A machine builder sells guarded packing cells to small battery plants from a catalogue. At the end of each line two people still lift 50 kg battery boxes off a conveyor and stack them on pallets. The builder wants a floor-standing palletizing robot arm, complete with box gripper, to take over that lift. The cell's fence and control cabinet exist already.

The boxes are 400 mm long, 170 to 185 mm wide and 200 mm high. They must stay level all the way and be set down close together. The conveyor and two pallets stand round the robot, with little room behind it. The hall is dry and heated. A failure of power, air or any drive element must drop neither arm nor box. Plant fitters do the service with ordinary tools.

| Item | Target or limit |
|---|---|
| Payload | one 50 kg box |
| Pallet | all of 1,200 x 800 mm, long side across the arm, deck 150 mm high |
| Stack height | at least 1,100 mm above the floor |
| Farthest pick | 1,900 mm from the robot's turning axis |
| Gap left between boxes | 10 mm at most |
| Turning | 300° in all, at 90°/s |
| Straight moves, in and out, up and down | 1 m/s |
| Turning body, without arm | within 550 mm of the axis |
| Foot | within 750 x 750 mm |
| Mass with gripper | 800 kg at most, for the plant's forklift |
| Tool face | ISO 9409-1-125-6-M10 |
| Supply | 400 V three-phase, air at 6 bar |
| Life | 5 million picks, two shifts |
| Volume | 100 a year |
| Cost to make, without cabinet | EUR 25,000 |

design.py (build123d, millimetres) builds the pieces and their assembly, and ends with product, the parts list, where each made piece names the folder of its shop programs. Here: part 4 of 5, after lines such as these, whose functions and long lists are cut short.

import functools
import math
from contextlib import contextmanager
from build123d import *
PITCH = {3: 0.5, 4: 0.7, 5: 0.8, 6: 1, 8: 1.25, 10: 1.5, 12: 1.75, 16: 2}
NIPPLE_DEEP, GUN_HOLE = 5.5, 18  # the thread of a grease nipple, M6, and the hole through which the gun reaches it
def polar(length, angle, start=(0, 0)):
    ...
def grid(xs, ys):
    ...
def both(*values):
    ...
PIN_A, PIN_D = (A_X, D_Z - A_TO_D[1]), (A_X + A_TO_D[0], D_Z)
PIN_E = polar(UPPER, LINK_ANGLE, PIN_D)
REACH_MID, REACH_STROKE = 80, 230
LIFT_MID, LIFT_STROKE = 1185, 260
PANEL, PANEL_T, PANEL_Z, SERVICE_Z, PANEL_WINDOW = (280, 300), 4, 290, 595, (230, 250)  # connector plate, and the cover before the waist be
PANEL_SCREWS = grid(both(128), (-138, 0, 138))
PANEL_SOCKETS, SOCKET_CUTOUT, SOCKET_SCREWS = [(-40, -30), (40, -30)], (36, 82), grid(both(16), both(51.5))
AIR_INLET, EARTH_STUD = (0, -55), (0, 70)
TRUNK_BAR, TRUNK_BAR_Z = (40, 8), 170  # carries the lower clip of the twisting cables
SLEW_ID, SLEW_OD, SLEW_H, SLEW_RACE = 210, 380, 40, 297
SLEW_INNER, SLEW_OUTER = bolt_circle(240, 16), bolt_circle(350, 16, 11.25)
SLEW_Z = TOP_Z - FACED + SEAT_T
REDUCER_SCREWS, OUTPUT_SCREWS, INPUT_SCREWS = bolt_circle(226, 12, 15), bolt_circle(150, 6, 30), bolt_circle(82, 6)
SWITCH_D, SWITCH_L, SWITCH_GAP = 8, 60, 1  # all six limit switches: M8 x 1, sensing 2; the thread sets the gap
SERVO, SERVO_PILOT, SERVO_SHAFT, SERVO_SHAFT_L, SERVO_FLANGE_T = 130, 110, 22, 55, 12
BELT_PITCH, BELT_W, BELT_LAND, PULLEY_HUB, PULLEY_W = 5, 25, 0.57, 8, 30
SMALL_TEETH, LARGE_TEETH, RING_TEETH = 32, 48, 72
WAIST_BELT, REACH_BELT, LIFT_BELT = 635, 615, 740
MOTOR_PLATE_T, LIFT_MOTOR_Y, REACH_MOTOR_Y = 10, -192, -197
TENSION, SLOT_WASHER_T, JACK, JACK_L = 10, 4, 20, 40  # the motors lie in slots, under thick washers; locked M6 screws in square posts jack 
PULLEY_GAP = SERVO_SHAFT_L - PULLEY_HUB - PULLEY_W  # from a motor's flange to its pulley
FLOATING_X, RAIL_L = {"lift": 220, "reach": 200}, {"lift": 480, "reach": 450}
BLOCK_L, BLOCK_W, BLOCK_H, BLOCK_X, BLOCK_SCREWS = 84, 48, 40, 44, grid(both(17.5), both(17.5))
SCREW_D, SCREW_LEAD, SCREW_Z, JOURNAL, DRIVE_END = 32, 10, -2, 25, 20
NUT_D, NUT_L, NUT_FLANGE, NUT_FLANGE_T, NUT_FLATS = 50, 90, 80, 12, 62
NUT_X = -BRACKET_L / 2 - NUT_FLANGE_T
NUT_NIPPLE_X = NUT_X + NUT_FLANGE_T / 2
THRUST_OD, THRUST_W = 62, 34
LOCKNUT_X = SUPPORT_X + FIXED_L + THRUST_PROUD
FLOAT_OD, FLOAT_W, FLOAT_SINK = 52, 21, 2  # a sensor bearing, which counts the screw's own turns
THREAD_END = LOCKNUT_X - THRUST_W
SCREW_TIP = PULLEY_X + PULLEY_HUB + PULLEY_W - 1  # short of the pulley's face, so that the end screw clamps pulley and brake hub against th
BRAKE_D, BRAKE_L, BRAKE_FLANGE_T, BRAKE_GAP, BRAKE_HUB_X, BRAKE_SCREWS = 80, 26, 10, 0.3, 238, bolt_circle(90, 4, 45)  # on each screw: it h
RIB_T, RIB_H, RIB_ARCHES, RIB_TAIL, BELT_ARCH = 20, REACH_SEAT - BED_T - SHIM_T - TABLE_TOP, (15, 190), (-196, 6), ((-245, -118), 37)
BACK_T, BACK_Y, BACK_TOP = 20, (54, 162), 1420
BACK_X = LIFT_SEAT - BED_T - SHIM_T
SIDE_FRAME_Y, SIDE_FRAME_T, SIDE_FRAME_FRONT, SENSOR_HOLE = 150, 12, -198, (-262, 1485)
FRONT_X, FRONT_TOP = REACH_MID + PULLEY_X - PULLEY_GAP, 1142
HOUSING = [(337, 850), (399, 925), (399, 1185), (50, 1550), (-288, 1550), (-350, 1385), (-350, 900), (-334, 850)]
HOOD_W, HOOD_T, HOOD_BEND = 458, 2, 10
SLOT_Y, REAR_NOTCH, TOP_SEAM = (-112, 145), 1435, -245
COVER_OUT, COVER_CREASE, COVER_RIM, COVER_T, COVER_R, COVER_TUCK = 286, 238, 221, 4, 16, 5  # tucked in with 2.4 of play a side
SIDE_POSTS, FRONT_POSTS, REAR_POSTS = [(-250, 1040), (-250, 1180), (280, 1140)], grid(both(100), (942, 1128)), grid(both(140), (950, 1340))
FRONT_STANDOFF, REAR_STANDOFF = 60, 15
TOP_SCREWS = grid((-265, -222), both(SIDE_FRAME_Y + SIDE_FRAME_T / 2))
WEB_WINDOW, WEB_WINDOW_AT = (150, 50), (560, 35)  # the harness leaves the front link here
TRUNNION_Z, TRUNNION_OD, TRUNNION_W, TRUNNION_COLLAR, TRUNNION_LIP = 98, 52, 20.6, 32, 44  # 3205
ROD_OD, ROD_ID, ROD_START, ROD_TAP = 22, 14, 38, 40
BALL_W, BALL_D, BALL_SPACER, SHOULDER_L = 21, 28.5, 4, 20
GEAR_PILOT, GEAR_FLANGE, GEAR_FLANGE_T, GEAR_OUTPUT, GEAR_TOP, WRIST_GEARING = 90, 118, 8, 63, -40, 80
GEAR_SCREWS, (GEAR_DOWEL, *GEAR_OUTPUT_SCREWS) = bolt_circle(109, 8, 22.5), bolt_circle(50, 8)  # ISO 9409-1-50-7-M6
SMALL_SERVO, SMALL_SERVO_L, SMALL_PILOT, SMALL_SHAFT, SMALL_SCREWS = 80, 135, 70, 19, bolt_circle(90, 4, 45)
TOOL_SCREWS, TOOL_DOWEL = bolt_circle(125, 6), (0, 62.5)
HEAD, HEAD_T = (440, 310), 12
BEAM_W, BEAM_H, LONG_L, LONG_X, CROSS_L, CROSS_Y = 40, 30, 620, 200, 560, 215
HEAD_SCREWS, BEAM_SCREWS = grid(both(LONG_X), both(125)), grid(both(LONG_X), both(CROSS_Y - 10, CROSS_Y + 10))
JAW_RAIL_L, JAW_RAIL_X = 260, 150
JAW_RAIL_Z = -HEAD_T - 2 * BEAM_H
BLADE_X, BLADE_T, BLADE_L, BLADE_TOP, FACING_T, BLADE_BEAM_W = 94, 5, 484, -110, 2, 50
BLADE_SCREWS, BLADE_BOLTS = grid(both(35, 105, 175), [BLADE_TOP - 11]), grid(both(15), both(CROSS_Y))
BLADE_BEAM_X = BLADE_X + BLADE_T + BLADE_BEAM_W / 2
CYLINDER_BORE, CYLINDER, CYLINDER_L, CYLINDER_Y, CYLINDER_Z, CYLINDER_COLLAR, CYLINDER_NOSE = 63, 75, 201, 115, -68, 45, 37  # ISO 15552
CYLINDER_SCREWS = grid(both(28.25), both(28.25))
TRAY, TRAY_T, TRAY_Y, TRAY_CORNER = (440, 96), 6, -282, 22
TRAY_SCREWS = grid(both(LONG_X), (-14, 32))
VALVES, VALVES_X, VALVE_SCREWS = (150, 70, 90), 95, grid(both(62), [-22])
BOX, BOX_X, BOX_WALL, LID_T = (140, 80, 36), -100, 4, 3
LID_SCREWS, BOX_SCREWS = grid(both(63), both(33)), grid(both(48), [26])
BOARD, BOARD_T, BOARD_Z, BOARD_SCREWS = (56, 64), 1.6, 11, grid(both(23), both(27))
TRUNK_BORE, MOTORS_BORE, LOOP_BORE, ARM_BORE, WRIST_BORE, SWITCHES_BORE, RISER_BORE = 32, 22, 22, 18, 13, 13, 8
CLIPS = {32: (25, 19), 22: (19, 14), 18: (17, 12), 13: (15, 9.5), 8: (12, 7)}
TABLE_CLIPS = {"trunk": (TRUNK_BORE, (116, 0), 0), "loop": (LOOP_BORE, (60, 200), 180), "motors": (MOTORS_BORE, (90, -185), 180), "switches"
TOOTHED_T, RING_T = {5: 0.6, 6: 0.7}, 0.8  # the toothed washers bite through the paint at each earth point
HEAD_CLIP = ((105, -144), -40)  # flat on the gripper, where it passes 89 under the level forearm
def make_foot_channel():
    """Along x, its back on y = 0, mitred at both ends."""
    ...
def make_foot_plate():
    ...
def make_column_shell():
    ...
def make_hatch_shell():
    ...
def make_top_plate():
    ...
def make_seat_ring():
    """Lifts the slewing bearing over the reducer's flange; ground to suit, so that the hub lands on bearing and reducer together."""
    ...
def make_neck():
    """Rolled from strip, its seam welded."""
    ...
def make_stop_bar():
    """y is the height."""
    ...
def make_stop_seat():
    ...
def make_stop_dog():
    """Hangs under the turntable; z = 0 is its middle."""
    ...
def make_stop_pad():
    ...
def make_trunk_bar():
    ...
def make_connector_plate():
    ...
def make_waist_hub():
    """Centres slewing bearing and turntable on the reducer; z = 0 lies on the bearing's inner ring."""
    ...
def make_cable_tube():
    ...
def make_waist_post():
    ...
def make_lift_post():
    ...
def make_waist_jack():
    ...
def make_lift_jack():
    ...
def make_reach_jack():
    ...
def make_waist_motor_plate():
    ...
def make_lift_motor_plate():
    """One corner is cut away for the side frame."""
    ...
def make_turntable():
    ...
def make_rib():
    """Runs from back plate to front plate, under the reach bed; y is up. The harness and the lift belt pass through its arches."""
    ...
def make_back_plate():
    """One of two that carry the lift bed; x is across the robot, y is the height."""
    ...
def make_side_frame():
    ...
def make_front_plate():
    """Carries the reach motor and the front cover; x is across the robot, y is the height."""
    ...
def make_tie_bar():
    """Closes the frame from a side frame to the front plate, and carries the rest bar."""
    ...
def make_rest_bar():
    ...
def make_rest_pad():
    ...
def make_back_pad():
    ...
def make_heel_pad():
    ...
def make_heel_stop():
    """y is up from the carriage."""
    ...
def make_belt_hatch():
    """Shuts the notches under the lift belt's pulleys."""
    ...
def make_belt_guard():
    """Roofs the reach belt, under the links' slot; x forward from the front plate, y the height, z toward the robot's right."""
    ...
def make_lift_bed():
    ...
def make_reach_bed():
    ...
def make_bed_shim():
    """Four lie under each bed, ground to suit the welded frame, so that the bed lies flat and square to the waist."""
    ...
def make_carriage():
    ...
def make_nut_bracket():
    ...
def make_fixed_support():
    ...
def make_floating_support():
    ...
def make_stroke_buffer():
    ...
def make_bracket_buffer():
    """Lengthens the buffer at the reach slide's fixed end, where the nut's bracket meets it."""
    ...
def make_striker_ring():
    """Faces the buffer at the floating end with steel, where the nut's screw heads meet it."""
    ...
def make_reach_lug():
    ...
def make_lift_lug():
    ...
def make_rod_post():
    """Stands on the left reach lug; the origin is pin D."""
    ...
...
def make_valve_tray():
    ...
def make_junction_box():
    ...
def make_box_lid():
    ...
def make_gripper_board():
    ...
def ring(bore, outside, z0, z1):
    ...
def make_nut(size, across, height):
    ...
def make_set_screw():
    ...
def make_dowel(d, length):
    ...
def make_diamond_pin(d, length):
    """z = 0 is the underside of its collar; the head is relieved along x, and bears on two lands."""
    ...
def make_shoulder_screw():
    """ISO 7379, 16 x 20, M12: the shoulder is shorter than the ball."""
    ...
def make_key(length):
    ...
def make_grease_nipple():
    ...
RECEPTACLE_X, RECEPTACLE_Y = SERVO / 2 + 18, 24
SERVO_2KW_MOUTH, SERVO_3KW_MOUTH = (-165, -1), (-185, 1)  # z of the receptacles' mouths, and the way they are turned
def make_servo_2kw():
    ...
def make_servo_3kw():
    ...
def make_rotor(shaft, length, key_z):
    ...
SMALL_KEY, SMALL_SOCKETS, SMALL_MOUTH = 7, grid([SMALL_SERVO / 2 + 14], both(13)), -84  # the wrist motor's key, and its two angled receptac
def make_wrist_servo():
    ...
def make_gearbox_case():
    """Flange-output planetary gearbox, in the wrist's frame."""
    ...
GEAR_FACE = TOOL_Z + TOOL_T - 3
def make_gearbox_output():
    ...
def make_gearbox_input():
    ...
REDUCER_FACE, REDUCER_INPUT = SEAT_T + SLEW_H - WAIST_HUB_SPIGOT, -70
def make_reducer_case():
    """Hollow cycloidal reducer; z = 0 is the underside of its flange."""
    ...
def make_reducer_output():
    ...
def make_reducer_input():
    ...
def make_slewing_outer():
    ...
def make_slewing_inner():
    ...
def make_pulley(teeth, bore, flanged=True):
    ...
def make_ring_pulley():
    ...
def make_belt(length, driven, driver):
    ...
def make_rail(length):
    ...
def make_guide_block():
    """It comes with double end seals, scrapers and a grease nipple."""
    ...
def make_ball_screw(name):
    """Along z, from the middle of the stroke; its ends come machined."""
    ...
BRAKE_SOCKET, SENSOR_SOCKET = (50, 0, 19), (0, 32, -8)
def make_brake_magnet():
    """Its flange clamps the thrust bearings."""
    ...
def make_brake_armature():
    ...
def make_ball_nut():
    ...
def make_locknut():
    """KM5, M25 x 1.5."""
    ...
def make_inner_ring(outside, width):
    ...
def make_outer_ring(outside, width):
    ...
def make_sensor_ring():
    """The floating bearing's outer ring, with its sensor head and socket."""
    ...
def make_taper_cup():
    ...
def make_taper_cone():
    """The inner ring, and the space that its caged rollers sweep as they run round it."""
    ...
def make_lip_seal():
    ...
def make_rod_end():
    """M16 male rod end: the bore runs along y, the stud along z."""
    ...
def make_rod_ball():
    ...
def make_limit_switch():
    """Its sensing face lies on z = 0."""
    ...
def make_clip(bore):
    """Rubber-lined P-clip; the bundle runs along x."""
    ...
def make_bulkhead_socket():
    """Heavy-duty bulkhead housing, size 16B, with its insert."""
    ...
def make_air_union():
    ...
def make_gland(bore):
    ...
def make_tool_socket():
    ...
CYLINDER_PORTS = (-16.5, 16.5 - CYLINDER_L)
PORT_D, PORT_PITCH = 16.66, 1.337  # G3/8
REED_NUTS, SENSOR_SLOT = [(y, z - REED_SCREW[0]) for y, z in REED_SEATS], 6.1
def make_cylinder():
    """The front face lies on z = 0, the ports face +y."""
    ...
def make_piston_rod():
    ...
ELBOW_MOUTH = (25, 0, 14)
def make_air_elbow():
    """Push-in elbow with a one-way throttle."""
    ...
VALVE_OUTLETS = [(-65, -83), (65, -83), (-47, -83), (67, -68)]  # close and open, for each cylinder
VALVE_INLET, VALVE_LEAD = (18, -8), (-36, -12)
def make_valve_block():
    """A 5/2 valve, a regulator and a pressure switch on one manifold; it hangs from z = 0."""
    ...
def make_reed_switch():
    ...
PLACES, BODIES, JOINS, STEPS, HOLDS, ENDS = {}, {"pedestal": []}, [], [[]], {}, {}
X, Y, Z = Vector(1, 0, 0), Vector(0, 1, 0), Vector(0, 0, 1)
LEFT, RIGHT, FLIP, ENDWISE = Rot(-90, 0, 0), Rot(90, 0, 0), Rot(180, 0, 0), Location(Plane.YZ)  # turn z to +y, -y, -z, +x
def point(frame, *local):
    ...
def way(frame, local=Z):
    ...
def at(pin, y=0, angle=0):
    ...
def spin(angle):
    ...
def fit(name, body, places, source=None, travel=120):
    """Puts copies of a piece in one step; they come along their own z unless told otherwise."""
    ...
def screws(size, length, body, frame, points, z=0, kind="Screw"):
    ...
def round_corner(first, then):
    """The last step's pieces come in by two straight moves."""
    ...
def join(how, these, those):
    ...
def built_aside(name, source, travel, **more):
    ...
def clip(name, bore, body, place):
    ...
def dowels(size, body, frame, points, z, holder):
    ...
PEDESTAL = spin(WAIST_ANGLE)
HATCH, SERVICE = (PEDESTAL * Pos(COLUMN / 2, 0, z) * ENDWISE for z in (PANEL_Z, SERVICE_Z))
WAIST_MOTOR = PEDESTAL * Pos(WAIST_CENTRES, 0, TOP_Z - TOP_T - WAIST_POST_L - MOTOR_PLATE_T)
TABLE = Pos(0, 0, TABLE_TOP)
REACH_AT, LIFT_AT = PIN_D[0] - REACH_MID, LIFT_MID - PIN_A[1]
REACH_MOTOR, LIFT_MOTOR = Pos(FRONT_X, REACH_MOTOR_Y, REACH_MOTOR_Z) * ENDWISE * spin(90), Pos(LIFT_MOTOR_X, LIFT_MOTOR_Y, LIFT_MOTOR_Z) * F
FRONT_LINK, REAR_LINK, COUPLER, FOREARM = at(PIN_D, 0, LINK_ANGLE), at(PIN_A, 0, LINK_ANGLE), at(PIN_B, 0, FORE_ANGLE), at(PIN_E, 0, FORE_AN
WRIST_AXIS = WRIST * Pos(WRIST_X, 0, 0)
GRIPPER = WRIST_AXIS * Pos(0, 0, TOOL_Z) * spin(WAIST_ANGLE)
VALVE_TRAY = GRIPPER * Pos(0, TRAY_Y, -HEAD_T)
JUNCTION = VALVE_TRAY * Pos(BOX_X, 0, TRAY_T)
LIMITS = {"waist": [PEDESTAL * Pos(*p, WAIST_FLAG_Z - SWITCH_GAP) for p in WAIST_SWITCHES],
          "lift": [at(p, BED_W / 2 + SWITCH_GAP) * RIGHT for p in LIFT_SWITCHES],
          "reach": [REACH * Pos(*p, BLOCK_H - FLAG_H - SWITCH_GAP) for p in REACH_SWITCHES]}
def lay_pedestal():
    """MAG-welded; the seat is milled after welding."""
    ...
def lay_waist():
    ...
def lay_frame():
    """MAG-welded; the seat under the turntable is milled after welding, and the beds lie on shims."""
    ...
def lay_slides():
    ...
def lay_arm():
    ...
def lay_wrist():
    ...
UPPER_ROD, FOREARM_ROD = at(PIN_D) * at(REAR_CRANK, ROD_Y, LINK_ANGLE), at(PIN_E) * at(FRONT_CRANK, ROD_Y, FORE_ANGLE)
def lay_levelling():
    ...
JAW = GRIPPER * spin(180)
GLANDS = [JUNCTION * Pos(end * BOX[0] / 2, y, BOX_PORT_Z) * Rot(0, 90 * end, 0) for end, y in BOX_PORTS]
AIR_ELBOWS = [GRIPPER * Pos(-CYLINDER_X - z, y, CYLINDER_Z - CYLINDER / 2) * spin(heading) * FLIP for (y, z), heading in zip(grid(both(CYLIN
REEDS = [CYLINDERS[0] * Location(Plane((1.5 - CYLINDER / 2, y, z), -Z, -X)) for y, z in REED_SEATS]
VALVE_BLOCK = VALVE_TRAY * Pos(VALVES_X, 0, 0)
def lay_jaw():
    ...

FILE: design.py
def lay_blade():
    body, beam, face = "gripper", GRIPPER * Pos(BLADE_BEAM_X, 0, 0), JAW * Pos(-BLADE_X - BLADE_T, 0, 0) * ENDWISE
    fit("Blade post", body, [beam * Pos(0, y, JAW_RAIL_Z) for y in both(CROSS_Y)], -Z)
    with built_aside("blade", -Z, 200):
        fit("Blade beam", body, beam)
        blade = fit("Blade", body, face)
        screws(8, 25, body, face, BLADE_SCREWS, BLADE_T, "Button screw")
        join("glue", fit("Blade facing", body, face * Pos(0, 0, BLADE_T), travel=40), blade)
    screws(8, 90, body, beam * FLIP, BLADE_BOLTS, BEAM_H - BLADE_TOP)


def lay_gripper():
    """Built on the bench; its six screws to the flange lie open between the cylinders."""
    body = "gripper"
    with built_aside("gripper", -Z, 100):
        head = fit("Head plate", body, GRIPPER)
        fit("Centring ring", body, GRIPPER)
        dowels("10x20", body, GRIPPER, [TOOL_DOWEL], -7.5, head)
        fit("Long beam", body, [GRIPPER * Pos(x, 0, -HEAD_T) for x in both(LONG_X)], -Z)
        screws(8, 30, body, GRIPPER, HEAD_SCREWS)
        fit("Cross beam", body, [GRIPPER * Pos(0, y, -HEAD_T - BEAM_H) for y in both(CROSS_Y)], -Z)
        screws(8, 45, body, GRIPPER, BEAM_SCREWS, -HEAD_T)
        lay_jaw()
        lay_blade()
        fit("Valve tray", body, VALVE_TRAY)
        screws(8, 20, body, VALVE_TRAY, TRAY_SCREWS, TRAY_T)
        fit("Valve block", body, VALVE_BLOCK, -Z, 6)
        round_corner(6, way(GRIPPER, -Y) * 120)
        screws(6, 16, body, VALVE_BLOCK, VALVE_SCREWS, TRAY_T)
        clip("head", WRIST_BORE, body, GRIPPER * Pos(*HEAD_CLIP[0]) * spin(HEAD_CLIP[1]))
        fit("Junction box", body, JUNCTION)
        screws(4, 10, body, JUNCTION, BOX_SCREWS, BOX_WALL)
        for name, gland in zip(("Tool socket", "Gland", "Small gland", "Small gland"), GLANDS):
            fit(name, body, gland, travel=15)
        fit("Board spacer", body, [JUNCTION * Pos(x, y, BOX_WALL) for x, y in BOARD_SCREWS])
        fit("Gripper board", body, JUNCTION * Pos(0, 0, BOARD_Z))
        screws(3, 12, body, JUNCTION, BOARD_SCREWS, BOARD_Z + BOARD_T)
        fit("Box lid", body, JUNCTION * Pos(0, 0, BOX[2]))
        screws(3, 8, body, JUNCTION, LID_SCREWS, BOX[2] + LID_T)
    screws(10, 30, body, GRIPPER * FLIP, TOOL_SCREWS, HEAD_T)


STUD_RING_Z = TOOTHED_T[6] + 5.2


def lay_panels():
    """They shut the column once the harness is in."""
    body, stud = "pedestal", HATCH * Pos(*EARTH_STUD) * FLIP
    with built_aside("connector plate", way(HATCH), 100):
        fit("Connector plate", body, HATCH)
        for name, (x, y) in zip(("Power socket", "Signal socket"), PANEL_SOCKETS):
            fit(name, body, HATCH * Pos(x, y, PANEL_T))
            screws(4, 8, body, HATCH * Pos(x, y, PANEL_T), SOCKET_SCREWS, 4)
        fit("Air union", body, HATCH * Pos(*AIR_INLET, PANEL_T))
        fit("Union nut", body, HATCH * Pos(*AIR_INLET) * FLIP)
        screws(6, 30, body, HATCH, [EARTH_STUD], PANEL_T, "Hex screw")
        for z in (0, STUD_RING_Z + RING_T):  # one nut bonds the stud to the plate; the next clamps the ring terminal
            fit("Toothed washer M6", body, stud * Pos(0, 0, z))
            fit("Nut M6", body, stud * Pos(0, 0, z + TOOTHED_T[6]))
    screws(6, 12, body, HATCH, PANEL_SCREWS, PANEL_T, "Button screw")
    fit("Service cover", body, SERVICE)
    screws(6, 12, body, SERVICE, PANEL_SCREWS, PANEL_T, "Button screw")


def lay_covers():
    body, frame_face = "turret", SIDE_FRAME_Y + SIDE_FRAME_T
    front, rear = Pos(FRONT_X + MOTOR_PLATE_T, 0, 0) * ENDWISE, Pos(BACK_X - BACK_T, 0, 0) * spin(180) * ENDWISE
    sides = [("Right cover", RIGHT, SIDE_POSTS), ("Left cover", spin(180) * RIGHT, [(-x, z) for x, z in SIDE_POSTS])]
    fit("Standoff 60", body, [front * Pos(*p) for p in FRONT_POSTS])
    fit("Standoff 15", body, [rear * Pos(*p) for p in REAR_POSTS])
    for _, side, posts in sides:
        fit("Standoff 120", body, [side * Pos(x, z, frame_face) for x, z in posts])
    with built_aside("front cover", X, 700):
        cover = fit("Front cover", body, RIGHT)
        join("weld", fit("Cheek liner", body, [Pos(0, y, 0) * RIGHT for y in (SLOT_Y[0], SLOT_Y[1] + HOOD_T)], -X, 700), cover)  # TIG, ground flush
    screws(6, 12, body, front, FRONT_POSTS, FRONT_STANDOFF + HOOD_T, "Button screw")
    fit("Rear cover", body, RIGHT, -X, 200)
    screws(6, 12, body, rear, REAR_POSTS, REAR_STANDOFF + HOOD_T, "Button screw")
    screws(6, 12, body, Pos(), TOP_SCREWS, HOUSING[3][1], "Button screw")
    for name, side, posts in sides:
        fit(name, body, side)
        fit("Cover washer", body, [side * Pos(x, z, COVER_OUT) for x, z in posts])
        screws(6, 16, body, side, posts, COVER_OUT + 1.6, "Button screw")


for lay in (lay_pedestal, lay_waist, lay_frame, lay_slides, lay_arm, lay_wrist, lay_levelling, lay_gripper, lay_panels, lay_covers):
    lay()


# ================================================================ harnesses
# The cabinet holds the breakers and fuses, the four servo drives, the 24 V supply, the PLC and the safety controller, whose stop buttons take the drives' torque off and drop the brakes.
#   Power socket:  a screened servo cable from each drive to its motor: 400 V three-phase (waist and reach 6 A, lift 9 A, wrist 2.5 A), earth, and 24 V 0.9 A to its brake.
#                  The two screw brakes, 24 V 0.75 A each, hang on outputs of the safety controller. A second earth wire bonds frame, front link and forearm.
#   Signal socket: 5 V 0.2 A and a twisted data pair to each encoder, which keeps its turns without a battery; 24 V and one input for each of the six limit switches;
#                  5 V and two channels, 19 edges a millimetre, for each screw's sensor bearing. If screw and motor differ by 0.5 mm (a belt has broken or jumped)
#                  the safety controller drops the screw brakes at once; in any other stop they shut 0.3 s after the motors' brakes.
#                  24 V 0.04 A to the gripper board, which takes two PLC outputs to the valve and returns three inputs: a box is held if GRIP is on and SHUT and WIDE are off.
#   Air union:     6 bar to the valve, which stays where it is without current; a check valve keeps the jaw shut if the air fails. GRIP goes off below 3.3 bar.
# Every screen is clamped all round in the metal housings at both its ends.
def end(on, by, frame, place, out, **more):
    return {"on": on, "by": by, "at": point(frame, *place), "out": way(frame, out), **more}


def hold(frame, place, along, **more):
    return {"at": point(frame, *place), "along": way(frame, along), **more}


def sleeved(*via):
    """The sleeve is the second insulation of the motors' wires."""
    return {"via": list(via), "cover": "sleeve"}


def cable(kind, start, finish, cores, first_pin=1, pins="12345678"):
    """cores: (net, colour, amps), on pins that follow each other at the start and on the given ones at the finish."""
    return {"kind": kind, "from": start, "to": finish, "cores": [[net, str(first_pin + k), pins[k], colour, amps] for k, (net, colour, amps) in enumerate(cores)]}


def hose(d, start, finish):
    return {"kind": f"PU hose {d}x{d // 2 + 1} black", "d": d, "from": start, "to": finish}


def on_rod(x, angle, gap=9):
    return x, *polar(ROD_OD / 2 + gap, angle)


for name, (x, y), amps in zip(("power", "signal"), PANEL_SOCKETS, (16, 10)):
    ENDS[name] = end("Connector plate-1", "heavy-duty", HATCH, (x, y, PANEL_T - 8), -Z, drawn=f"{name.capitalize()} socket-1", amps=amps, keyed="coding pins", fitted_in_place=True)
ENDS["air"] = end("Air union-1", "fitting", HATCH, (*AIR_INLET, PANEL_T - 20), -Z)
ENDS["earth"] = end("Hex screw M6x30-1", "ring M6", HATCH, (*EARTH_STUD, -STUD_RING_Z), -Y, row=way(HATCH, -Z))
for axis, motor, frame, (mouth, facing) in (("waist", "Servo 2 kW-1", WAIST_MOTOR * spin(180), SERVO_2KW_MOUTH), ("reach", "Servo 2 kW-2", REACH_MOTOR, SERVO_2KW_MOUTH), ("lift", "Servo 3 kW-1", LIFT_MOTOR, SERVO_3KW_MOUTH)):
    for use, y in zip(("motor", "encoder"), both(RECEPTACLE_Y)):
        ENDS[f"{axis} {use}"] = end(motor, "M23", frame, (RECEPTACLE_X, y, mouth), Z * facing, keyed=f"{use} insert, labelled {axis}", fitted_in_place=True)
for use, plug, socket in zip(("motor", "encoder"), ("M12 power", "M12 8"), SMALL_SOCKETS):
    ENDS[f"wrist {use}"] = end("Servo 750 W-1", plug, WRIST_AXIS, (*socket, GEAR_TOP - SMALL_MOUTH), Z, fitted_in_place=True)
for k in (0, 1):
    ENDS[f"jaw switch {k + 1}"] = end(f"Jaw switch-{k + 1}", "lead", REEDS[k], (-14, 0, 4), -X)
    for n, (axis, switches) in enumerate(LIMITS.items()):
        ENDS[f"{axis} limit {k + 1}"] = end(f"Limit switch-{2 * n + k + 1}", "M8 3", switches[k], (0, 0, -SWITCH_L), -Z, keyed=f"labelled {axis} {k + 1}", fitted_in_place=True)
for k, axis in enumerate(("lift", "reach")):
    ENDS[f"{axis} brake"] = end(f"Brake magnet-{k + 1}", "M8 4", PLACES["Brake magnet"][k], BRAKE_SOCKET, X, keyed=f"labelled {axis} brake", fitted_in_place=True)
    ENDS[f"{axis} sensor"] = end(f"Floating bearing outer-{k + 1}", "M8 4", PLACES["Floating bearing outer"][k], SENSOR_SOCKET, -Z, keyed=f"labelled {axis} sensor", fitted_in_place=True)
# The wrist loop wears first, so it plugs in at both ends: M12 plugs, and a push-in reducer to the thinner hose that bears the twist.
for name, by, x, angle in (("plug", "M12 8", 790, 70), ("hose", "fitting", 740, 15)):
    ENDS[f"arm {name}"] = end("Forearm rod-1", by, FOREARM_ROD, on_rod(x, angle), -X, mates=f"Wrist loop.loop {name}", fitted_in_place=True)
    ENDS[f"loop {name}"] = end("Forearm rod-1", by, FOREARM_ROD, on_rod(x, angle), X, mates=f"Robot.arm {name}")
ENDS["tool plug"] = end("Tool socket-1", "M12 8", GLANDS[0], (0, 0, 14), Z)
ENDS["tool socket"] = end("Tool socket-1", "lead", GLANDS[0], (0, 0, -6), -Z)
ENDS["valve air"] = end("Valve block-1", "fitting", VALVE_BLOCK, (*VALVE_INLET, 4), Z)
ENDS["valves"] = end("Valve block-1", "lead", VALVE_BLOCK, (*VALVE_LEAD, 4), Z)
for k in range(4):
    ENDS[f"J{k + 1}"] = {"board": "Gripper board-1", "ref": f"J{k + 1}", "fitted_in_place": True}
    ENDS[f"outlet {k + 1}"] = end("Valve block-1", "fitting", VALVE_BLOCK, (VALVE_OUTLETS[k][0], VALVES[1] / 2 + 10, VALVE_OUTLETS[k][1]), Y)
    ENDS[f"port {k + 1}"] = end(f"Air elbow-{k + 1}", "fitting", AIR_ELBOWS[k], ELBOW_MOUTH, X)
for k, gland in enumerate(("Gland-1", "Small gland-1", "Small gland-2"), 1):
    HOLDS[f"gland {k + 1}"] = hold(GLANDS[k], (0, 0, 7), Z, by=gland)
for k, place in enumerate((on_rod(500, 135), on_rod(610, 135), on_rod(800, 165, 7), on_rod(910, 60, 7)), 1):
    HOLDS[f"rod {k}"] = hold(FOREARM_ROD, place, X, tie="Forearm rod-1")
HOLDS["panel"] = hold(HATCH, (0, PANEL_SOCKETS[0][1], -130), -Z)
HOLDS["bar"] = hold(PEDESTAL, (-CLIPS[TRUNK_BORE][1] - TRUNK_BAR[1] / 2, 130, TRUNK_BAR_Z + TRUNK_BAR[0] / 2 + 3.5), Y, tie="Trunk bar-1")
for k, (x, y) in enumerate(((5, 8), (-10, -8)), 1):
    HOLDS[f"beam {k}"] = hold(GRIPPER, (x, y - CROSS_Y, 2 - HEAD_T - BEAM_H), X, tie="Cross beam-1")

EARTHS = ["earth.1", "frame earth.1", "link earth.1", "forearm earth.1"]  # the wrist is earthed by its motor
WIRES = [["PE", "power.PE", EARTHS[0], "2.5 mm2 flex green-yellow"], *[["PE", a, b, f"{size} mm2 flex green-yellow"] for a, b, size in zip(EARTHS, EARTHS[1:], (1.5, 0.75, 0.75))]]
CABLES = []
for k, (axis, size, amps) in enumerate((("waist", 1, 6), ("reach", 1, 6), ("lift", 1.5, 9), ("wrist", 0.5, 2.5))):
    motor = [("U", "brown", amps), ("V", "black", amps), ("W", "grey", amps), ("BRAKE+", "red", 0.9), ("BRAKE-", "blue", 0.9)]
    encoder = [("5V", "red", 0.2), ("GND", "black", 0.2), ("DATA+", "blue", 0.02), ("DATA-", "violet", 0.02)]
    motor, encoder = ([(f"{axis.upper()}_{net}", *rest) for net, *rest in cores] for cores in (motor, encoder))
    CABLES += [cable(f"6x{size} screened robot cable 600 V", "power", f"{axis} motor", motor + [("PE", "green-yellow", 0)], 6 * k + 1, [*"12345", "PE"]),
               cable("4x0.25 screened twisted pair robot cable", "signal", f"{axis} encoder", encoder, 4 * k + 1)]
for k, (axis, n) in enumerate(grid(("waist", "reach", "lift"), (1, 2))):  # pinned to IEC 60947-5-2
    CABLES.append(cable("3x0.14 robot cable", "signal", f"{axis} limit {n}", [("+24V", "brown", 0.02), ("0V", "blue", 0.02), (f"{axis.upper()}_LIMIT{n}", "black", 0.01)], 17 + 3 * k, "134"))
for k, axis in enumerate(("lift", "reach")):
    screw = f"{axis.upper()}_SCREW_"
    sensor = [(screw + net, colour, 0.02) for net, colour in (("5V", "brown"), ("B", "white"), ("GND", "blue"), ("A", "black"))]
    CABLES += [cable("2x0.5 robot cable", "power", f"{axis} brake", [(screw + "BRAKE+", "brown", 0.75), (screw + "BRAKE-", "blue", 0.75)], 25 + 2 * k, "13"),
               cable("4x0.14 screened robot cable", "signal", f"{axis} sensor", sensor, 35 + 4 * k)]
GRIPPER_CORES = [("0V", "white", 0.2), ("CLOSE", "green", 0.13), ("OPEN", "yellow", 0.13), ("GRIP", "blue", 0.01), ("WIDE", "grey", 0.01), ("+24V", "brown", 0.04), ("SHUT", "pink", 0.01)]
VALVE_CORES = [("FUSED", "brown", 0.01), ("GRIP", "grey", 0.01), ("OPEN", "white", 0.13), ("0V", "blue", 0.13), ("CLOSE", "black", 0.13)]
CABLES += [cable("7x0.25 robot cable", "signal", "arm plug", GRIPPER_CORES, 43), hose(8, "air", "arm hose")]

RUNS = [
    ["power", 140, "panel"], ["signal", 140, "panel"], ["air", 125, "panel"], ["earth", 175, "panel"],
    ["panel", 175, "waist motor"], ["panel", 175, "waist encoder"],
    ["panel", 225, "bar"], ["bar", 635, "waist limit 1"], ["bar", 665, "waist limit 2"],
    sleeved("panel", 440, point(PEDESTAL, 50, -110, 190), point(PEDESTAL, 15, -65, 85), "foot", 840, (0, 0, SLEW_Z), point(TABLE, 45, 0, 16), "trunk"),  # twists along the waist's axis
    ["trunk", 80, "reach limit 2"], ["trunk", 400, (300, 85, 900), "reach brake"],
    sleeved("trunk", 295, point(TABLE, RIB_ARCHES[1], -105, 14), "motors"),
    ["motors", 230, "lift motor"], ["motors", 230, "lift encoder"],
    ["motors", 315, (28, REACH_MOTOR_Y + RECEPTACLE_Y, 1000), "reach motor"], ["motors", 305, (28, REACH_MOTOR_Y - RECEPTACLE_Y, 1000), "reach encoder"],
    sleeved("trunk", 330, point(TABLE, RIB_ARCHES[1], 105, 14), "loop"),
    ["loop", 120, "switches"], ["switches", 230, (-150, 114, 890), "reach limit 1"], ["switches", 245, (-200, 205, 930), "lift limit 2"],
    ["switches", 325, (-160, 114, 895), (-205, 30, 960), "reach sensor"], ["switches", 290, (-170, 114, 890), "lift brake"],
    ["switches", 525, (-200, 185, 1000), "riser", 155, "lift limit 1"], ["riser", 405, point(at(SENSOR_HOLE, 185), 0, 0, -30), point(at(SENSOR_HOLE, SIDE_FRAME_Y), 0, 0, 0), "lift sensor"],
    ["loop", 170, (130, 202, 893), "frame earth"], ["link out", 120, "link earth"], ["forearm", 100, "forearm earth"],
    sleeved("loop", 450, (-70, 200, 990), "carriage"),  # a U that rolls with the reach carriage
    sleeved("carriage", 440, point(at(PIN_D), 105, 110, -90), point(FRONT_LINK, 110, 10, -55), "link in", 520, point(FRONT_LINK, *WEB_WINDOW_AT, -53), "link out"),
    sleeved("link out", 475, point(at(PIN_E), -10, 72, -235), "forearm", 375, point(FOREARM_ROD, 350, -32, 25), "rod 1", 111, "rod 2"),
    ["rod 2", 144, "arm plug"], ["rod 2", 138, "arm hose"], sleeved("rod 2", 193, "rod 3", 340, "inner lug"),
    ["inner lug", 185, "wrist motor"], ["inner lug", 170, "wrist encoder"],
]
LOOP_RUNS = [
    ["loop plug", 81, "rod 4"], ["loop hose", 173, "rod 4"],
    {"via": ["rod 4", 310, "lug", 355, point(WRIST_AXIS, 70, 75, -85), "tab", 750, point(WRIST_AXIS, 220, 0, 110), point(WRIST_AXIS, 350, 10, -20), point(WRIST_AXIS, 250, 8, -140), "head"], "cover": "braid"},
    ["head", 280, point(GRIPPER, 55, -130, 12), point(GRIPPER, 45, -210, 30), "valve air"], ["head", 245, point(GRIPPER, 55, -130, 12), point(GRIPPER, 75, -240, 14), "tool plug"],
]


def harness(name, runs, cables=(), wires=(), after="Gripper board-1"):
    stations = [s for run in runs for s in (run["via"] if isinstance(run, dict) else run) if isinstance(s, str)]
    ends, holds = ({s: table[s] for s in stations if s in table} for table in (ENDS, HOLDS))
    return {"name": name, "after": after, "ends": ends, "holds": holds, "runs": runs, "wires": list(wires), "cables": list(cables)}


# The main harness is drawn through the waist and clipped to the bare frame; the rest of it is clipped and plugged once the arm stands.
TRUNK = harness("Robot", RUNS, CABLES, WIRES, HOLDS["riser"]["by"])
for name, station in (TRUNK["ends"] | TRUNK["holds"]).items():
    if name.split()[0] not in ("power", "signal", "air", "earth", "panel", "bar", "foot", "waist", "frame", "riser", *TABLE_CLIPS):
        station["after"] = HOLDS["carriage"]["by"]
HARNESSES = [
    TRUNK,
    harness("Wrist loop", LOOP_RUNS, [cable("7x0.25 robot cable", "loop plug", "tool plug", GRIPPER_CORES), hose(6, "loop hose", "valve air")], after="@gripper"),
    harness("Tool socket", [["J1", 35, "tool socket"]], wires=[[net, f"J1.{k}", f"tool socket.{k}", f"AWG24 {colour}", amps] for k, (net, colour, amps) in enumerate(GRIPPER_CORES, 1)]),
    harness("Valves", [["J2", 48, "gland 2", 100, "valves"]], [cable("5x0.14 cable", "J2", "valves", VALVE_CORES)]),
    harness("Jaw switch 1", [["J3", 48, "gland 3", 300, point(GRIPPER, -215, -245, 8), "beam 1", 145, "jaw switch 1"]], [cable("2x0.14 cable", "J3", "jaw switch 1", [("SHUT", "blue", 0.01), ("FUSED", "brown", 0.01)])]),
    harness("Jaw switch 2", [["J4", 48, "gland 4", 330, point(GRIPPER, -228, -262, 10), "beam 2", 120, "jaw switch 2"]], [cable("2x0.14 cable", "J4", "jaw switch 2", [("FUSED", "brown", 0.01), ("WIDE", "blue", 0.01)])]),
    *[harness(f"Cylinder hose {k}", [[f"outlet {k}", *run, f"port {k}"]], [hose(6, f"outlet {k}", f"port {k}")])
      for k, run in enumerate(([110], [105], [345, point(GRIPPER, 20, -CYLINDER_Y, CYLINDER_Z - 50)], [350, point(GRIPPER, 182, -CYLINDER_Y, CYLINDER_Z - 50)]), 1)],
]


# ================================================================ parts list
S235, S355, RED, BLACK = "mild steel S235", "structural steel S355", "#dc3a28 paint", "#1e1e23 paint"
REDUCER = "hollow cycloidal reducer, 87 to 1, 980 N m, bore 66, sealed"
GEARBOX = "planetary gearbox 90 with output flange and crossed roller bearing, 80 to 1, 110 N m, sealed"
SLEWING = "bolted crossed roller bearing 210 x 380 x 40, static 281 kN"
MOTOR_2KW = "AC servo motor 130, 400 V 2 kW 2000 rpm, 9.5 N m, 24 V brake, batteryless multi-turn absolute encoder"
MOTOR_3KW = "AC servo motor 130, 400 V 3 kW 2000 rpm, 14.3 N m, 24 V brake 16 N m, batteryless multi-turn absolute encoder"
MOTOR_750W = "AC servo motor 80, 400 V 750 W 3000 rpm, 2.4 N m, 24 V brake, batteryless multi-turn absolute encoder"
LIFT_GUIDE, REACH_GUIDE, JAW_GUIDE = (f"profile rail and carriage 25, standard, {length} long, 26.5 kN, double seals" for length in (*RAIL_L.values(), JAW_RAIL_L))
BALL_SCREWS = {name: f"ball screw and nut 32 x 10, thread {THREAD_END + x + FLOAT_SINK:.0f} long, 47.1 kN, with wipers, ends machined for the {name} slide" for name, x in FLOATING_X.items()}
BRAKE = "permanent-magnet holding brake 80, 24 V 18 W, 22 N m, shut without current"
THRUST_PAIR = "matched pair of angular contact ball bearings 7305 B, 25 x 62 x 17, sealed"
FLOATING = "sensor bearing unit 6205, 25 x 52 x 21, sealed, 48 pulses a turn in quadrature, M8 socket"
DOUBLE_ROW = "double-row angular contact ball bearing 3205-2RS, 25 x 52 x 20.6"
TAPER = "tapered roller bearing 32006 X, 30 x 55 x 17, 35.8 kN"
ROD_END, LEFT_ROD_END = (f"rod end to ISO 12240-4 series K, bore 16, male M16 {hand}-hand, 23 kN" for hand in ("right", "left"))
AIR_CYLINDER = "ISO air cylinder 63 x 80, magnetic piston, 1870 N at 6 bar"
PORT_THREADS = [{"male": False, "d": PORT_D, "pitch": PORT_PITCH, "from": [0, CYLINDER / 2, z], "to": [0, CYLINDER / 2 - 10, z]} for z in CYLINDER_PORTS]
SLOT_NUTS = [{"male": False, "d": 3, "pitch": PITCH[3], "from": [1.5 - CYLINDER / 2, y, z], "to": [SENSOR_SLOT - CYLINDER / 2, y, z]} for y, z in REED_NUTS]


def made(material, finish, *names):
    return {name: {"folder": name.lower().replace(" ", "_"), "material": material, "finish": finish} for name in names}


def unit(name, grams, finish="ground steel", material="steel", **more):
    return {"bought": name, "grams": grams, "finish": finish, "material": material, **more}


def thread(d, z0, z1, pitch=None, male=True, centre=(0, 0)):
    return {"male": male, "d": d, "pitch": pitch or PITCH[d], "from": [*centre, z0], "to": [*centre, z1]}


def tapped(d, points, z, depth):
    return [thread(d, z, z - depth, male=False, centre=p) for p in points]


def nipple_thread(mouth, inward):
    return {"male": False, "d": 6, "pitch": PITCH[6], "from": mouth, "to": Vector(mouth) + inward * 8}


def pulley_entry(teeth, bore, grams, flanges="two flanges"):
    set_screw = {"male": False, "d": 5, "pitch": PITCH[5], "from": [bore / 2 + 2.8, 0, PULLEY_HUB / 2], "to": [20, 0, PULLEY_HUB / 2]}
    return unit(f"timing pulley HTD 5M, {teeth} teeth, {BELT_W} mm belt, {flanges}, bore {bore}, keyway", grams, "aluminium", "aluminium 6061", threads=[set_screw])


def ball_screw_entry(name, grams):
    return unit(BALL_SCREWS[name], grams, threads=[thread(SCREW_D, -FLOATING_X[name] - FLOAT_SINK, THREAD_END, SCREW_LEAD), thread(JOURNAL, BRAKE_HUB_X, LOCKNUT_X - 2, 1.5), *tapped(8, [(0, 0)], SCREW_TIP, 19)])

def ball_nut_entry(name):
    return unit(BALL_SCREWS[name], 935, threads=[thread(SCREW_D, NUT_X, NUT_X + NUT_L, SCREW_LEAD, False), nipple_thread((0, NUT_FLATS / 2, NUT_NIPPLE_X), -Y)])


def belt_entry(length):
    return unit(f"timing belt round-tooth 5 mm, high-torque, {BELT_W} wide, endless, {length} long", length // 10, "black rubber", "rubber", flexible=True)


def clip_entry(bore):
    return unit(f"rubber-lined cable clip to DIN 3016, {bore} x 12, for M5", bore, "blackened steel")


def standoff_entry(length):
    return unit(f"male-female hexagon standoff M6 x {length}, 13 across flats, steel", length, "zinc steel", threads=[thread(6, 0, -9), *tapped(6, [(0, 0)], length, 12)])


PIECES = {
    **made(S235, BLACK, "Foot channel", "Foot plate", "Hatch shell", "Column shell", "Trunk bar", "Top plate", "Stop seat", "Neck", "Waist post", "Waist jack"),
    **made(S235, BLACK, "Connector plate", "Service cover", "Turntable", "Rib", "Back plate", "Front plate", "Side frame", "Tie bar", "Lift post", "Lift jack", "Reach jack"),
    **made(S235, BLACK, "Forearm side", "Forearm strap", "Forearm bottom", "Coupler plate", "Upper rod", "Forearm rod"),
    **made(S235, RED, "Front link side", "Front link top", "Front link bottom", "Front link bulkhead", "Rear link side", "Rear link top", "Rear link bottom", "Triangle", "Rod post"),
    **made(S235, RED, "Wrist shell", "Wrist strap", "Wrist lug", "Wrist tab"),
    **made(S355, RED, "Triangle hub", "Triangle cap", "Wrist boss", "Wrist pot"),
    **made(S355, BLACK, "Pivot hub", "Stop bar", "Stop dog", "Rest bar", "Coupler heel", "Heel stop"),
    **made(S235, "blackened steel", "Seat ring", "Lift bed", "Reach bed", "Bed shim", "Carriage", "Reach lug", "Lift lug", "Nut bracket", "Fixed support", "Floating support"),
    **made(S235, "zinc steel", "Waist motor plate", "Lift motor plate", "Cable arm", "End washer", "Striker ring"),
    **made("steel C45", "zinc steel", "Ball spacer"),
    **made("steel C45", "blackened steel", "Waist hub", "Cone spacer", "Tool flange", "Centring ring"),
    **made("alloy steel 42CrMo4", RED, "Pivot pin", "Trunnion pin", "Pivot sleeve", "Trunnion sleeve", "Lift axle"),
    **made("steel DC01", BLACK, "Belt guard", "Belt hatch"),
    **made("steel DC01", RED, "Front cover", "Rear cover", "Cheek liner"),
    **made("ABS", RED, "Right cover", "Left cover"),
    **made("aluminium 6061-T6", "anodised aluminium", "Head plate", "Long beam", "Cross beam", "Jaw", "Blade beam", "Blade post", "Cylinder bracket", "Valve tray", "Junction box"),
    **made("stainless steel 304", "stainless steel", "Blade"),
    **made("aluminium 5052-H32", "anodised aluminium", "Left hanger", "Right hanger"),
    **made("acrylic", "clear", "Box lid"),
    **made("rubber NBR", "black rubber", "Jaw pad", "Blade facing", "Stop pad", "Rest pad", "Back pad", "Heel pad", "Stroke buffer", "Bracket buffer"),
    **made("acetal (POM)", "black plastic", "Cable tube"),
    **made("FR4", "green plastic", "Gripper board"),
    "Reducer case": unit(REDUCER, 9500, "blackened steel"),
    "Reducer output": unit(REDUCER, 8500, threads=tapped(12, OUTPUT_SCREWS, REDUCER_FACE, 22)),
    "Reducer input": unit(REDUCER, 2000, threads=tapped(5, INPUT_SCREWS, REDUCER_INPUT, -13)),
    "Slewing outer ring": unit(SLEWING, 11895, threads=[nipple_thread((SLEW_OD / 2, 0, SLEW_H / 2), -X)]),
    "Slewing inner ring": unit(SLEWING, 9405, threads=tapped(12, SLEW_INNER, SLEW_H, SLEW_H)),
    "Servo 2 kW": unit(MOTOR_2KW, 10800, BLACK),
    "Servo 2 kW rotor": unit(MOTOR_2KW, 700),
    "Servo 3 kW": unit(MOTOR_3KW, 14100, BLACK),
    "Servo 3 kW rotor": unit(MOTOR_3KW, 700),
    "Servo 750 W": unit(MOTOR_750W, 2720, BLACK),
    "Servo 750 W rotor": unit(MOTOR_750W, 480),
    "Gearbox case": unit(GEARBOX, 2600, "grey paint", threads=tapped(6, SMALL_SCREWS, GEAR_TOP, 15)),
    "Gearbox output": unit(GEARBOX, 1200, threads=tapped(6, GEAR_OUTPUT_SCREWS, GEAR_FACE, -13)),
    "Gearbox input": unit(GEARBOX, 400),
    "Ring pulley": unit("timing pulley HTD 5M, 72 teeth, 25 mm belt, no flanges, bore 72, six holes", 460, "aluminium", "aluminium 6061"),
    "Waist motor pulley": pulley_entry(LARGE_TEETH, SERVO_SHAFT, 330),
    "Motor pulley": pulley_entry(SMALL_TEETH, SERVO_SHAFT, 140),
    "Screw pulley": pulley_entry(LARGE_TEETH, DRIVE_END, 340, "no flanges"),
    "Waist belt": belt_entry(WAIST_BELT),
    "Reach belt": belt_entry(REACH_BELT),
    "Lift belt": belt_entry(LIFT_BELT),
    "Key": unit("parallel key DIN 6885 A 6 x 6 x 25", 7),
    "Long key": unit("parallel key DIN 6885 A 6 x 6 x 50", 14),
    "Slot washer": unit("thick washer DIN 7349 M8, 8.4 x 21 x 4, hardened", 9, "zinc steel"),
    "Grease nipple": unit("straight cone-head grease nipple M6 x 1 to DIN 71412", 3, "zinc steel", threads=[thread(6, 0, -NIPPLE_DEEP)]),
    "Set screw": {"bought": "ISO4026 M5x6"},
    "Lift rail": unit(LIFT_GUIDE, 1540),
    "Reach rail": unit(REACH_GUIDE, 1445),
    "Lift block": unit(LIFT_GUIDE, 510, threads=tapped(6, BLOCK_SCREWS, BLOCK_H, 8)),
    "Reach block": unit(REACH_GUIDE, 510, threads=tapped(6, BLOCK_SCREWS, BLOCK_H, 8)),
    "Jaw rail": unit(JAW_GUIDE, 835),
    "Jaw block": unit(JAW_GUIDE, 510, threads=tapped(6, BLOCK_SCREWS, BLOCK_H, 8)),
    "Reach ball screw": ball_screw_entry("reach", 2840),
    "Lift ball screw": ball_screw_entry("lift", 2950),
    "Brake magnet": unit(BRAKE, 800, "zinc steel"),
    "Brake armature": unit(BRAKE, 330),
    "Lift ball nut": ball_nut_entry("lift"),
    "Reach ball nut": ball_nut_entry("reach"),
    "Locknut": unit("bearing lock nut KM5, M25 x 1.5, self-locking", 28, threads=[thread(JOURNAL, 0, 7, 1.5, False)]),
    "Circlip": unit("shaft circlip DIN 471 25 x 1.2", 2, "blackened steel", "spring steel", flexible=True),
    "Thrust bearing outer": unit(THRUST_PAIR, 320),
    "Thrust bearing inner": unit(THRUST_PAIR, 180),
    "Floating bearing outer": unit(FLOATING, 110),
    "Floating bearing inner": unit(FLOATING, 50),
    "Trunnion bearing outer": unit(DOUBLE_ROW, 110),
    "Trunnion bearing inner": unit(DOUBLE_ROW, 70),
    "Taper cup": unit(TAPER, 56),
    "Taper cone": unit(TAPER, 114),
    "Lip seal": unit("rotary shaft seal 40 x 55 x 7, type A, nbr", 14, "black rubber", "rubber NBR"),
    "Rod end": unit(ROD_END, 132, "zinc steel", threads=[thread(16, 66, 26)]),
    "Rod end ball": unit(ROD_END, 53, "chrome"),
    "Left-hand rod end": unit(LEFT_ROD_END, 132, "zinc steel", threads=[{**thread(16, 66, 26), "left": True}]),
    "Left-hand rod end ball": unit(LEFT_ROD_END, 53, "chrome"),
    "Left-hand jam nut": unit("thin hexagon nut M16, left-hand", 17, "zinc steel", threads=[{**thread(16, 0, 8, male=False), "left": True}]),
    "Jam nut": {"bought": "ISO4035 M16"},
    "Shoulder screw": unit("shoulder screw 16 x 20, M12, ISO 7379, 12.9", 82, "blackened steel", threads=[thread(12, -SHOULDER_L, -SHOULDER_L - 18)]),
    "Limit switch": unit("inductive proximity switch M8 x 1, flush, 24 V PNP, normally closed, M8 plug", 15, "nickel", "brass", threads=[thread(SWITCH_D, -SWITCH_L, 0, 1)]),
    "Switch nut": {"bought": "ISO4035 M8x1"},
    "Power socket": unit("heavy-duty bulkhead connector 16B, 32 pins and earth, 500 V 16 A", 220, "grey paint", "aluminium"),
    "Signal socket": unit("heavy-duty bulkhead connector 16B, 72 pins, 250 V 10 A", 220, "grey paint", "aluminium"),
    "Air union": unit("push-in bulkhead union 8 mm, M14 x 1", 30, "nickel", "brass", threads=[thread(14, 0, -20, 1)]),
    "Union nut": unit("panel nut M14 x 1", 5, "nickel", "brass", threads=[thread(14, 0, 4, 1, False)]),
    "Nut M6": {"bought": "ISO4032 M6"},
    "Toothed washer M5": unit("serrated lock washer DIN 6798 A M5", 0.3, "zinc steel"),
    "Toothed washer M6": unit("serrated lock washer DIN 6798 A M6", 0.4, "zinc steel"),
    "Nut M8": {"bought": "ISO4032 M8"},
    "Cylinder": unit(AIR_CYLINDER, 1570, "anodised aluminium", "aluminium", threads=tapped(8, CYLINDER_SCREWS, 0, 16) + tapped(8, CYLINDER_SCREWS, -CYLINDER_L, -16) + PORT_THREADS + SLOT_NUTS),
    "Piston rod": unit(AIR_CYLINDER, 630, "chrome", threads=[thread(16, CYLINDER_NOSE, CYLINDER_NOSE + 32, 1.5)]),
    "Piston nut": {"bought": "ISO4035 M16x1.5"},
    "Air elbow": unit("push-in elbow G3/8 x 6 with one-way throttle", 55, "nickel", "brass", threads=[thread(PORT_D, 0, -8, PORT_PITCH)]),
    "Valve block": unit("pneumatic solenoid valve 5/2 on a manifold, two coils 24 V DC 3 W, with inlet check valve, regulator, silencers and a pressure switch on the closing line", 1100, "aluminium", "aluminium", threads=tapped(6, VALVE_SCREWS, 0, 12)),
    "Jaw switch": unit("cylinder reed switch with clip, 24 V 0.1 A", 10, "black plastic", "PA6"),
    "Tool socket": unit("M12 panel socket, 8 pins, with leads, thread M12 x 1.5", 15, "nickel", "brass", threads=[thread(12, 0, -6, 1.5)]),
    "Gland": unit("cable gland M12 x 1.5 for 4 to 6.5", 5, "black plastic", "PA6", threads=[thread(12, 0, -6, 1.5)]),
    "Small gland": unit("cable gland M12 x 1.5 for 2 to 4", 5, "black plastic", "PA6", threads=[thread(12, 0, -6, 1.5)]),
    "Board spacer": unit("nylon spacer sleeve 3.2 x 6 x 7", 0.2, "white plastic", "PA6"),
    "Dowel 8x20": {"bought": "ISO2338 8x20"},
    "Diamond pin 6x12": unit("shouldered diamond locating pin 6 x 12, hardened, shank p6, collar 8, relieved head 5.98 x 6", 2.4),
    "Diamond pin 8x20": unit("shouldered diamond locating pin 8 x 20, hardened, shank p6, collar 10, relieved head 7.98 x 9", 6.8),
    "Dowel 8x32": {"bought": "ISO2338 8x32"},
    "Dowel 10x20": {"bought": "ISO2338 10x20"},
    "Dowel 6x12": {"bought": "ISO2338 6x12"},
    "Cover washer": unit("large washer ISO 7093 M6", 3, "zinc steel"),
    **{f"Clip {bore}": clip_entry(bore) for bore in CLIPS},
    "Standoff 15": standoff_entry(REAR_STANDOFF),
    "Standoff 60": standoff_entry(FRONT_STANDOFF),
    "Standoff 120": standoff_entry(120),
    **{name: {"bought": name.replace("Screw", "ISO4762")} for name in PLACES if name.startswith("Screw M")},
    **{name: {"bought": name.replace("Button screw", "ISO7380")} for name in PLACES if name.startswith("Button screw M")},
    **{name: {"bought": name.replace("Hex screw", "ISO4017")} for name in PLACES if name.startswith("Hex screw M")},
}


def copies(name, piece):
    return [place * piece for place in PLACES[name]]


def hinge(name, on, moves, frame, axis, limits=None):
    return {"name": name, "type": "hinge", "on": on, "moves": moves, "at": frame.position, "axis": axis, **({"range": limits} if limits else {})}


def slide(name, on, moves, frame, axis, limits):
    return {**hinge(name, on, moves, frame, axis, limits), "type": "slide"}


# Each slide runs its whole stroke, but not at every place of the other. The controller cuts three corners off the field, and a padded stop stands behind each:
# out and down (the front link on the rest bar), in and up (the links at 88 degrees), in and down (the forearm at -88).
REACH_RANGE, LIFT_RANGE = [v - REACH_AT for v in both(REACH_STROKE / 2)], [v - LIFT_AT for v in both(LIFT_STROKE / 2)]

if __name__ == "__main__":
    assembly = Compound(children=[
        *copies("Foot channel", make_foot_channel()),  # Foot channel
        *copies("Foot plate", make_foot_plate()),  # Foot plate
        *copies("Hatch shell", make_hatch_shell()),  # Hatch shell
        *copies("Column shell", make_column_shell()),  # Column shell
        *copies("Trunk bar", make_trunk_bar()),  # Trunk bar
        *copies("Stop seat", make_stop_seat()),  # Stop seat
        *copies("Top plate", make_top_plate()),  # Top plate
        *copies("Waist post", make_waist_post()),  # Waist post
        *copies("Waist jack", make_waist_jack()),  # Waist jack
        *copies("Neck", make_neck()),  # Neck
        *copies("Stop bar", make_stop_bar()),  # Stop bar
        *copies("Clip 32", make_clip(32)),  # Clip 32
        *copies("Limit switch", make_limit_switch()),  # Limit switch
        *copies("Switch nut", make_nut(SWITCH_D, 13, 4)),  # Switch nut
        *copies("Reducer case", make_reducer_case()),  # Reducer case
        *copies("Reducer output", make_reducer_output()),  # Reducer output
        *copies("Reducer input", make_reducer_input()),  # Reducer input
        *copies("Ring pulley", make_ring_pulley()),  # Ring pulley
        *copies("Waist motor plate", make_waist_motor_plate()),  # Waist motor plate
        *copies("Servo 2 kW", make_servo_2kw()),  # Servo 2 kW
        *copies("Servo 2 kW rotor", make_rotor(SERVO_SHAFT, SERVO_SHAFT_L, PULLEY_GAP)),  # Servo 2 kW rotor
        *copies("Key", make_key(25)),  # Key
        *copies("Waist motor pulley", make_pulley(LARGE_TEETH, SERVO_SHAFT)),  # Waist motor pulley
        *copies("Set screw", make_set_screw()),  # Set screw
        *copies("Slot washer", ring(8.4, 21, 0, SLOT_WASHER_T)),  # Slot washer
        *copies("Waist belt", make_belt(WAIST_BELT, RING_TEETH, LARGE_TEETH)),  # Waist belt
        *copies("Nut M6", make_nut(6, 10, 5.2)),  # Nut M6
        *copies("Seat ring", make_seat_ring()),  # Seat ring
        *copies("Slewing outer ring", make_slewing_outer()),  # Slewing outer ring
        *copies("Slewing inner ring", make_slewing_inner()),  # Slewing inner ring
        *copies("Grease nipple", make_grease_nipple()),  # Grease nipple
        *copies("Waist hub", make_waist_hub()),  # Waist hub
        *copies("Cable tube", make_cable_tube()),  # Cable tube
        *copies("Turntable", make_turntable()),  # Turntable
        *copies("Rib", make_rib()),  # Rib
        *copies("Back plate", make_back_plate()),  # Back plate
        *copies("Front plate", make_front_plate()),  # Front plate
        *copies("Side frame", make_side_frame()),  # Side frame
        *copies("Tie bar", make_tie_bar()),  # Tie bar
        *copies("Lift post", make_lift_post()),  # Lift post
        *copies("Lift jack", make_lift_jack()),  # Lift jack
        *copies("Reach jack", make_reach_jack()),  # Reach jack
        *copies("Stop dog", make_stop_dog()),  # Stop dog
        *copies("Stop pad", make_stop_pad()),  # Stop pad
        *copies("Nut M8", make_nut(8, 13, 6.8)),  # Nut M8
        *copies("Clip 22", make_clip(22)),  # Clip 22
        *copies("Clip 13", make_clip(13)),  # Clip 13
        *copies("Toothed washer M5", ring(5.3, 10, 0, TOOTHED_T[5])),  # Toothed washer M5
        *copies("Clip 8", make_clip(8)),  # Clip 8
        *copies("Lift bed", make_lift_bed()),  # Lift bed
        *copies("Dowel 6x12", make_dowel(6, 12)),  # Dowel 6x12
        *copies("Lift block", make_guide_block()),  # Lift block
        *copies("Lift rail", make_rail(RAIL_L["lift"])),  # Lift rail
        *copies("Dowel 8x20", make_dowel(8, 20)),  # Dowel 8x20
        *copies("Diamond pin 8x20", make_diamond_pin(8, 20)),  # Diamond pin 8x20
        *copies("Diamond pin 6x12", make_diamond_pin(6, 12)),  # Diamond pin 6x12
        *copies("Lift ball screw", make_ball_screw("lift")),  # Lift ball screw
        *copies("Lift ball nut", make_ball_nut()),  # Lift ball nut
        *copies("Nut bracket", make_nut_bracket()),  # Nut bracket
        *copies("Stroke buffer", make_stroke_buffer()),  # Stroke buffer
        *copies("Fixed support", make_fixed_support()),  # Fixed support
        *copies("Striker ring", make_striker_ring()),  # Striker ring
        *copies("Floating support", make_floating_support()),  # Floating support
        *copies("Thrust bearing outer", make_outer_ring(THRUST_OD, THRUST_W)),  # Thrust bearing outer
        *copies("Thrust bearing inner", make_inner_ring(THRUST_OD, THRUST_W)),  # Thrust bearing inner
        *copies("Locknut", make_locknut()),  # Locknut
        *copies("Long key", make_key(50)),  # Long key
        *copies("Brake magnet", make_brake_magnet()),  # Brake magnet
        *copies("Brake armature", make_brake_armature()),  # Brake armature
        *copies("Screw pulley", make_pulley(LARGE_TEETH, DRIVE_END, False)),  # Screw pulley
        *copies("End washer", make_end_washer()),  # End washer
        *copies("Floating bearing outer", make_sensor_ring()),  # Floating bearing outer
        *copies("Floating bearing inner", make_inner_ring(FLOAT_OD, FLOAT_W)),  # Floating bearing inner
        *copies("Circlip", ring(23.9, 31, 0, 1.2)),  # Circlip
        *copies("Carriage", make_carriage()),  # Carriage
        *copies("Back pad", make_back_pad()),  # Back pad
        *copies("Bed shim", make_bed_shim()),  # Bed shim
        *copies("Dowel 8x32", make_dowel(8, 32)),  # Dowel 8x32
        *copies("Lift motor plate", make_lift_motor_plate()),  # Lift motor plate
        *copies("Servo 3 kW", make_servo_3kw()),  # Servo 3 kW
        *copies("Servo 3 kW rotor", make_rotor(SERVO_SHAFT, SERVO_SHAFT_L, PULLEY_GAP)),  # Servo 3 kW rotor
        *copies("Motor pulley", make_pulley(SMALL_TEETH, SERVO_SHAFT)),  # Motor pulley
        *copies("Lift belt", make_belt(LIFT_BELT, LARGE_TEETH, SMALL_TEETH)),  # Lift belt
        *copies("Belt hatch", make_belt_hatch()),  # Belt hatch
        *copies("Reach bed", make_reach_bed()),  # Reach bed
        *copies("Reach block", make_guide_block()),  # Reach block
        *copies("Reach rail", make_rail(RAIL_L["reach"])),  # Reach rail
        *copies("Reach ball screw", make_ball_screw("reach")),  # Reach ball screw
        *copies("Reach ball nut", make_ball_nut()),  # Reach ball nut
        *copies("Bracket buffer", make_bracket_buffer()),  # Bracket buffer
        *copies("Heel stop", make_heel_stop()),  # Heel stop
        *copies("Heel pad", make_heel_pad()),  # Heel pad
        *copies("Reach belt", make_belt(REACH_BELT, LARGE_TEETH, SMALL_TEETH)),  # Reach belt
        *copies("Belt guard", make_belt_guard()),  # Belt guard
        *copies("Rest bar", make_rest_bar()),  # Rest bar
        *copies("Rest pad", make_rest_pad()),  # Rest pad
        *copies("Front link bottom", make_front_link_bottom()),  # Front link bottom
        *copies("Front link side", make_front_link_side()),  # Front link side
        *copies("Front link top", make_front_link_top()),  # Front link top
        *copies("Front link bulkhead", make_front_link_bulkhead()),  # Front link bulkhead
        *copies("Clip 18", make_clip(18)),  # Clip 18
        *copies("Coupler plate", make_coupler_plate()),  # Coupler plate
        *copies("Pivot hub", make_pivot_hub()),  # Pivot hub
        *copies("Coupler heel", make_coupler_heel()),  # Coupler heel
        *copies("Cone spacer", make_cone_spacer()),  # Cone spacer
        *copies("Taper cup", make_taper_cup()),  # Taper cup
        *copies("Taper cone", make_taper_cone()),  # Taper cone
        *copies("Lip seal", make_lip_seal()),  # Lip seal
        *copies("Trunnion pin", make_trunnion_pin()),  # Trunnion pin
        *copies("Trunnion sleeve", make_trunnion_sleeve()),  # Trunnion sleeve
        *copies("Trunnion bearing outer", make_outer_ring(TRUNNION_OD, TRUNNION_W)),  # Trunnion bearing outer
        *copies("Trunnion bearing inner", make_inner_ring(TRUNNION_OD, TRUNNION_W)),  # Trunnion bearing inner
        *copies("Reach lug", make_reach_lug()),  # Reach lug
        *copies("Rear link bottom", make_rear_link_bottom()),  # Rear link bottom
        *copies("Rear link side", make_rear_link_side()),  # Rear link side
        *copies("Rear link top", make_rear_link_top()),  # Rear link top
        *copies("Lift axle", make_lift_axle()),  # Lift axle
        *copies("Lift lug", make_lift_lug()),  # Lift lug
        *copies("Pivot pin", make_pivot_pin()),  # Pivot pin
        *copies("Pivot sleeve", make_pivot_sleeve()),  # Pivot sleeve
        *copies("Forearm side", make_forearm_side()),  # Forearm side
        *copies("Forearm bottom", make_forearm_bottom()),  # Forearm bottom
        *copies("Forearm strap", make_forearm_strap()),  # Forearm strap
        *copies("Wrist shell", make_wrist_shell()),  # Wrist shell
        *copies("Wrist boss", make_wrist_boss()),  # Wrist boss
        *copies("Wrist pot", make_wrist_pot()),  # Wrist pot
        *copies("Wrist strap", make_wrist_strap()),  # Wrist strap
        *copies("Wrist lug", make_wrist_lug()),  # Wrist lug
        *copies("Wrist tab", make_wrist_tab()),  # Wrist tab
        *copies("Gearbox case", make_gearbox_case()),  # Gearbox case
        *copies("Gearbox output", make_gearbox_output()),  # Gearbox output
        *copies("Gearbox input", make_gearbox_input()),  # Gearbox input
        *copies("Servo 750 W", make_wrist_servo()),  # Servo 750 W
        *copies("Servo 750 W rotor", make_rotor(SMALL_SHAFT, 35, SMALL_KEY)),  # Servo 750 W rotor
        *copies("Tool flange", make_tool_flange()),  # Tool flange
        *copies("Ball spacer", make_ball_spacer()),  # Ball spacer
        *copies("Triangle", make_triangle()),  # Triangle
        *copies("Triangle hub", make_triangle_hub()),  # Triangle hub
        *copies("Rod post", make_rod_post()),  # Rod post
        *copies("Upper rod", make_upper_rod()),  # Upper rod
        *copies("Jam nut", make_nut(16, 24, 8)),  # Jam nut
        *copies("Rod end", make_rod_end()),  # Rod end
        *copies("Rod end ball", make_rod_ball()),  # Rod end ball
        *copies("Left-hand jam nut", make_nut(16, 24, 8)),  # Left-hand jam nut
        *copies("Left-hand rod end", make_rod_end()),  # Left-hand rod end
        *copies("Left-hand rod end ball", make_rod_ball()),  # Left-hand rod end ball
        *copies("Forearm rod", make_forearm_rod()),  # Forearm rod
        *copies("Shoulder screw", make_shoulder_screw()),  # Shoulder screw
        *copies("Triangle cap", make_triangle_cap()),  # Triangle cap
        *copies("Dowel 10x20", make_dowel(10, 20)),  # Dowel 10x20
        *copies("Cable arm", make_cable_arm()),  # Cable arm
        *copies("Head plate", make_head_plate()),  # Head plate
        *copies("Centring ring", make_centring_ring()),  # Centring ring
        *copies("Long beam", make_long_beam()),  # Long beam
        *copies("Cross beam", make_cross_beam()),  # Cross beam
        *copies("Jaw rail", make_rail(JAW_RAIL_L)),  # Jaw rail
        *copies("Jaw block", make_guide_block()),  # Jaw block
        *copies("Left hanger", make_left_hanger()),  # Left hanger
        *copies("Right hanger", make_right_hanger()),  # Right hanger
        *copies("Cylinder", make_cylinder()),  # Cylinder
        *copies("Piston rod", make_piston_rod()),  # Piston rod
        *copies("Cylinder bracket", make_cylinder_bracket()),  # Cylinder bracket
        *copies("Jaw switch", make_reed_switch()),  # Jaw switch
        *copies("Air elbow", make_air_elbow()),  # Air elbow
        *copies("Jaw", make_jaw()),  # Jaw
        *copies("Piston nut", make_nut(16, 24, 8)),  # Piston nut
        *copies("Jaw pad", make_jaw_pad()),  # Jaw pad
        *copies("Blade post", make_blade_post()),  # Blade post
        *copies("Blade beam", make_blade_beam()),  # Blade beam
        *copies("Blade", make_blade()),  # Blade
        *copies("Blade facing", make_blade_facing()),  # Blade facing
        *copies("Valve tray", make_valve_tray()),  # Valve tray
        *copies("Valve block", make_valve_block()),  # Valve block
        *copies("Junction box", make_junction_box()),  # Junction box
        *copies("Tool socket", make_tool_socket()),  # Tool socket
        *copies("Gland", make_gland(4.3)),  # Gland
        *copies("Small gland", make_gland(3.6)),  # Small gland
        *copies("Board spacer", ring(3.2, 6, 0, BOARD_Z - BOX_WALL)),  # Board spacer
        *copies("Gripper board", make_gripper_board()),  # Gripper board
        *copies("Box lid", make_box_lid()),  # Box lid
        *copies("Connector plate", make_connector_plate()),  # Connector plate
        *copies("Power socket", make_bulkhead_socket()),  # Power socket
        *copies("Signal socket", make_bulkhead_socket()),  # Signal socket
        *copies("Air union", make_air_union()),  # Air union
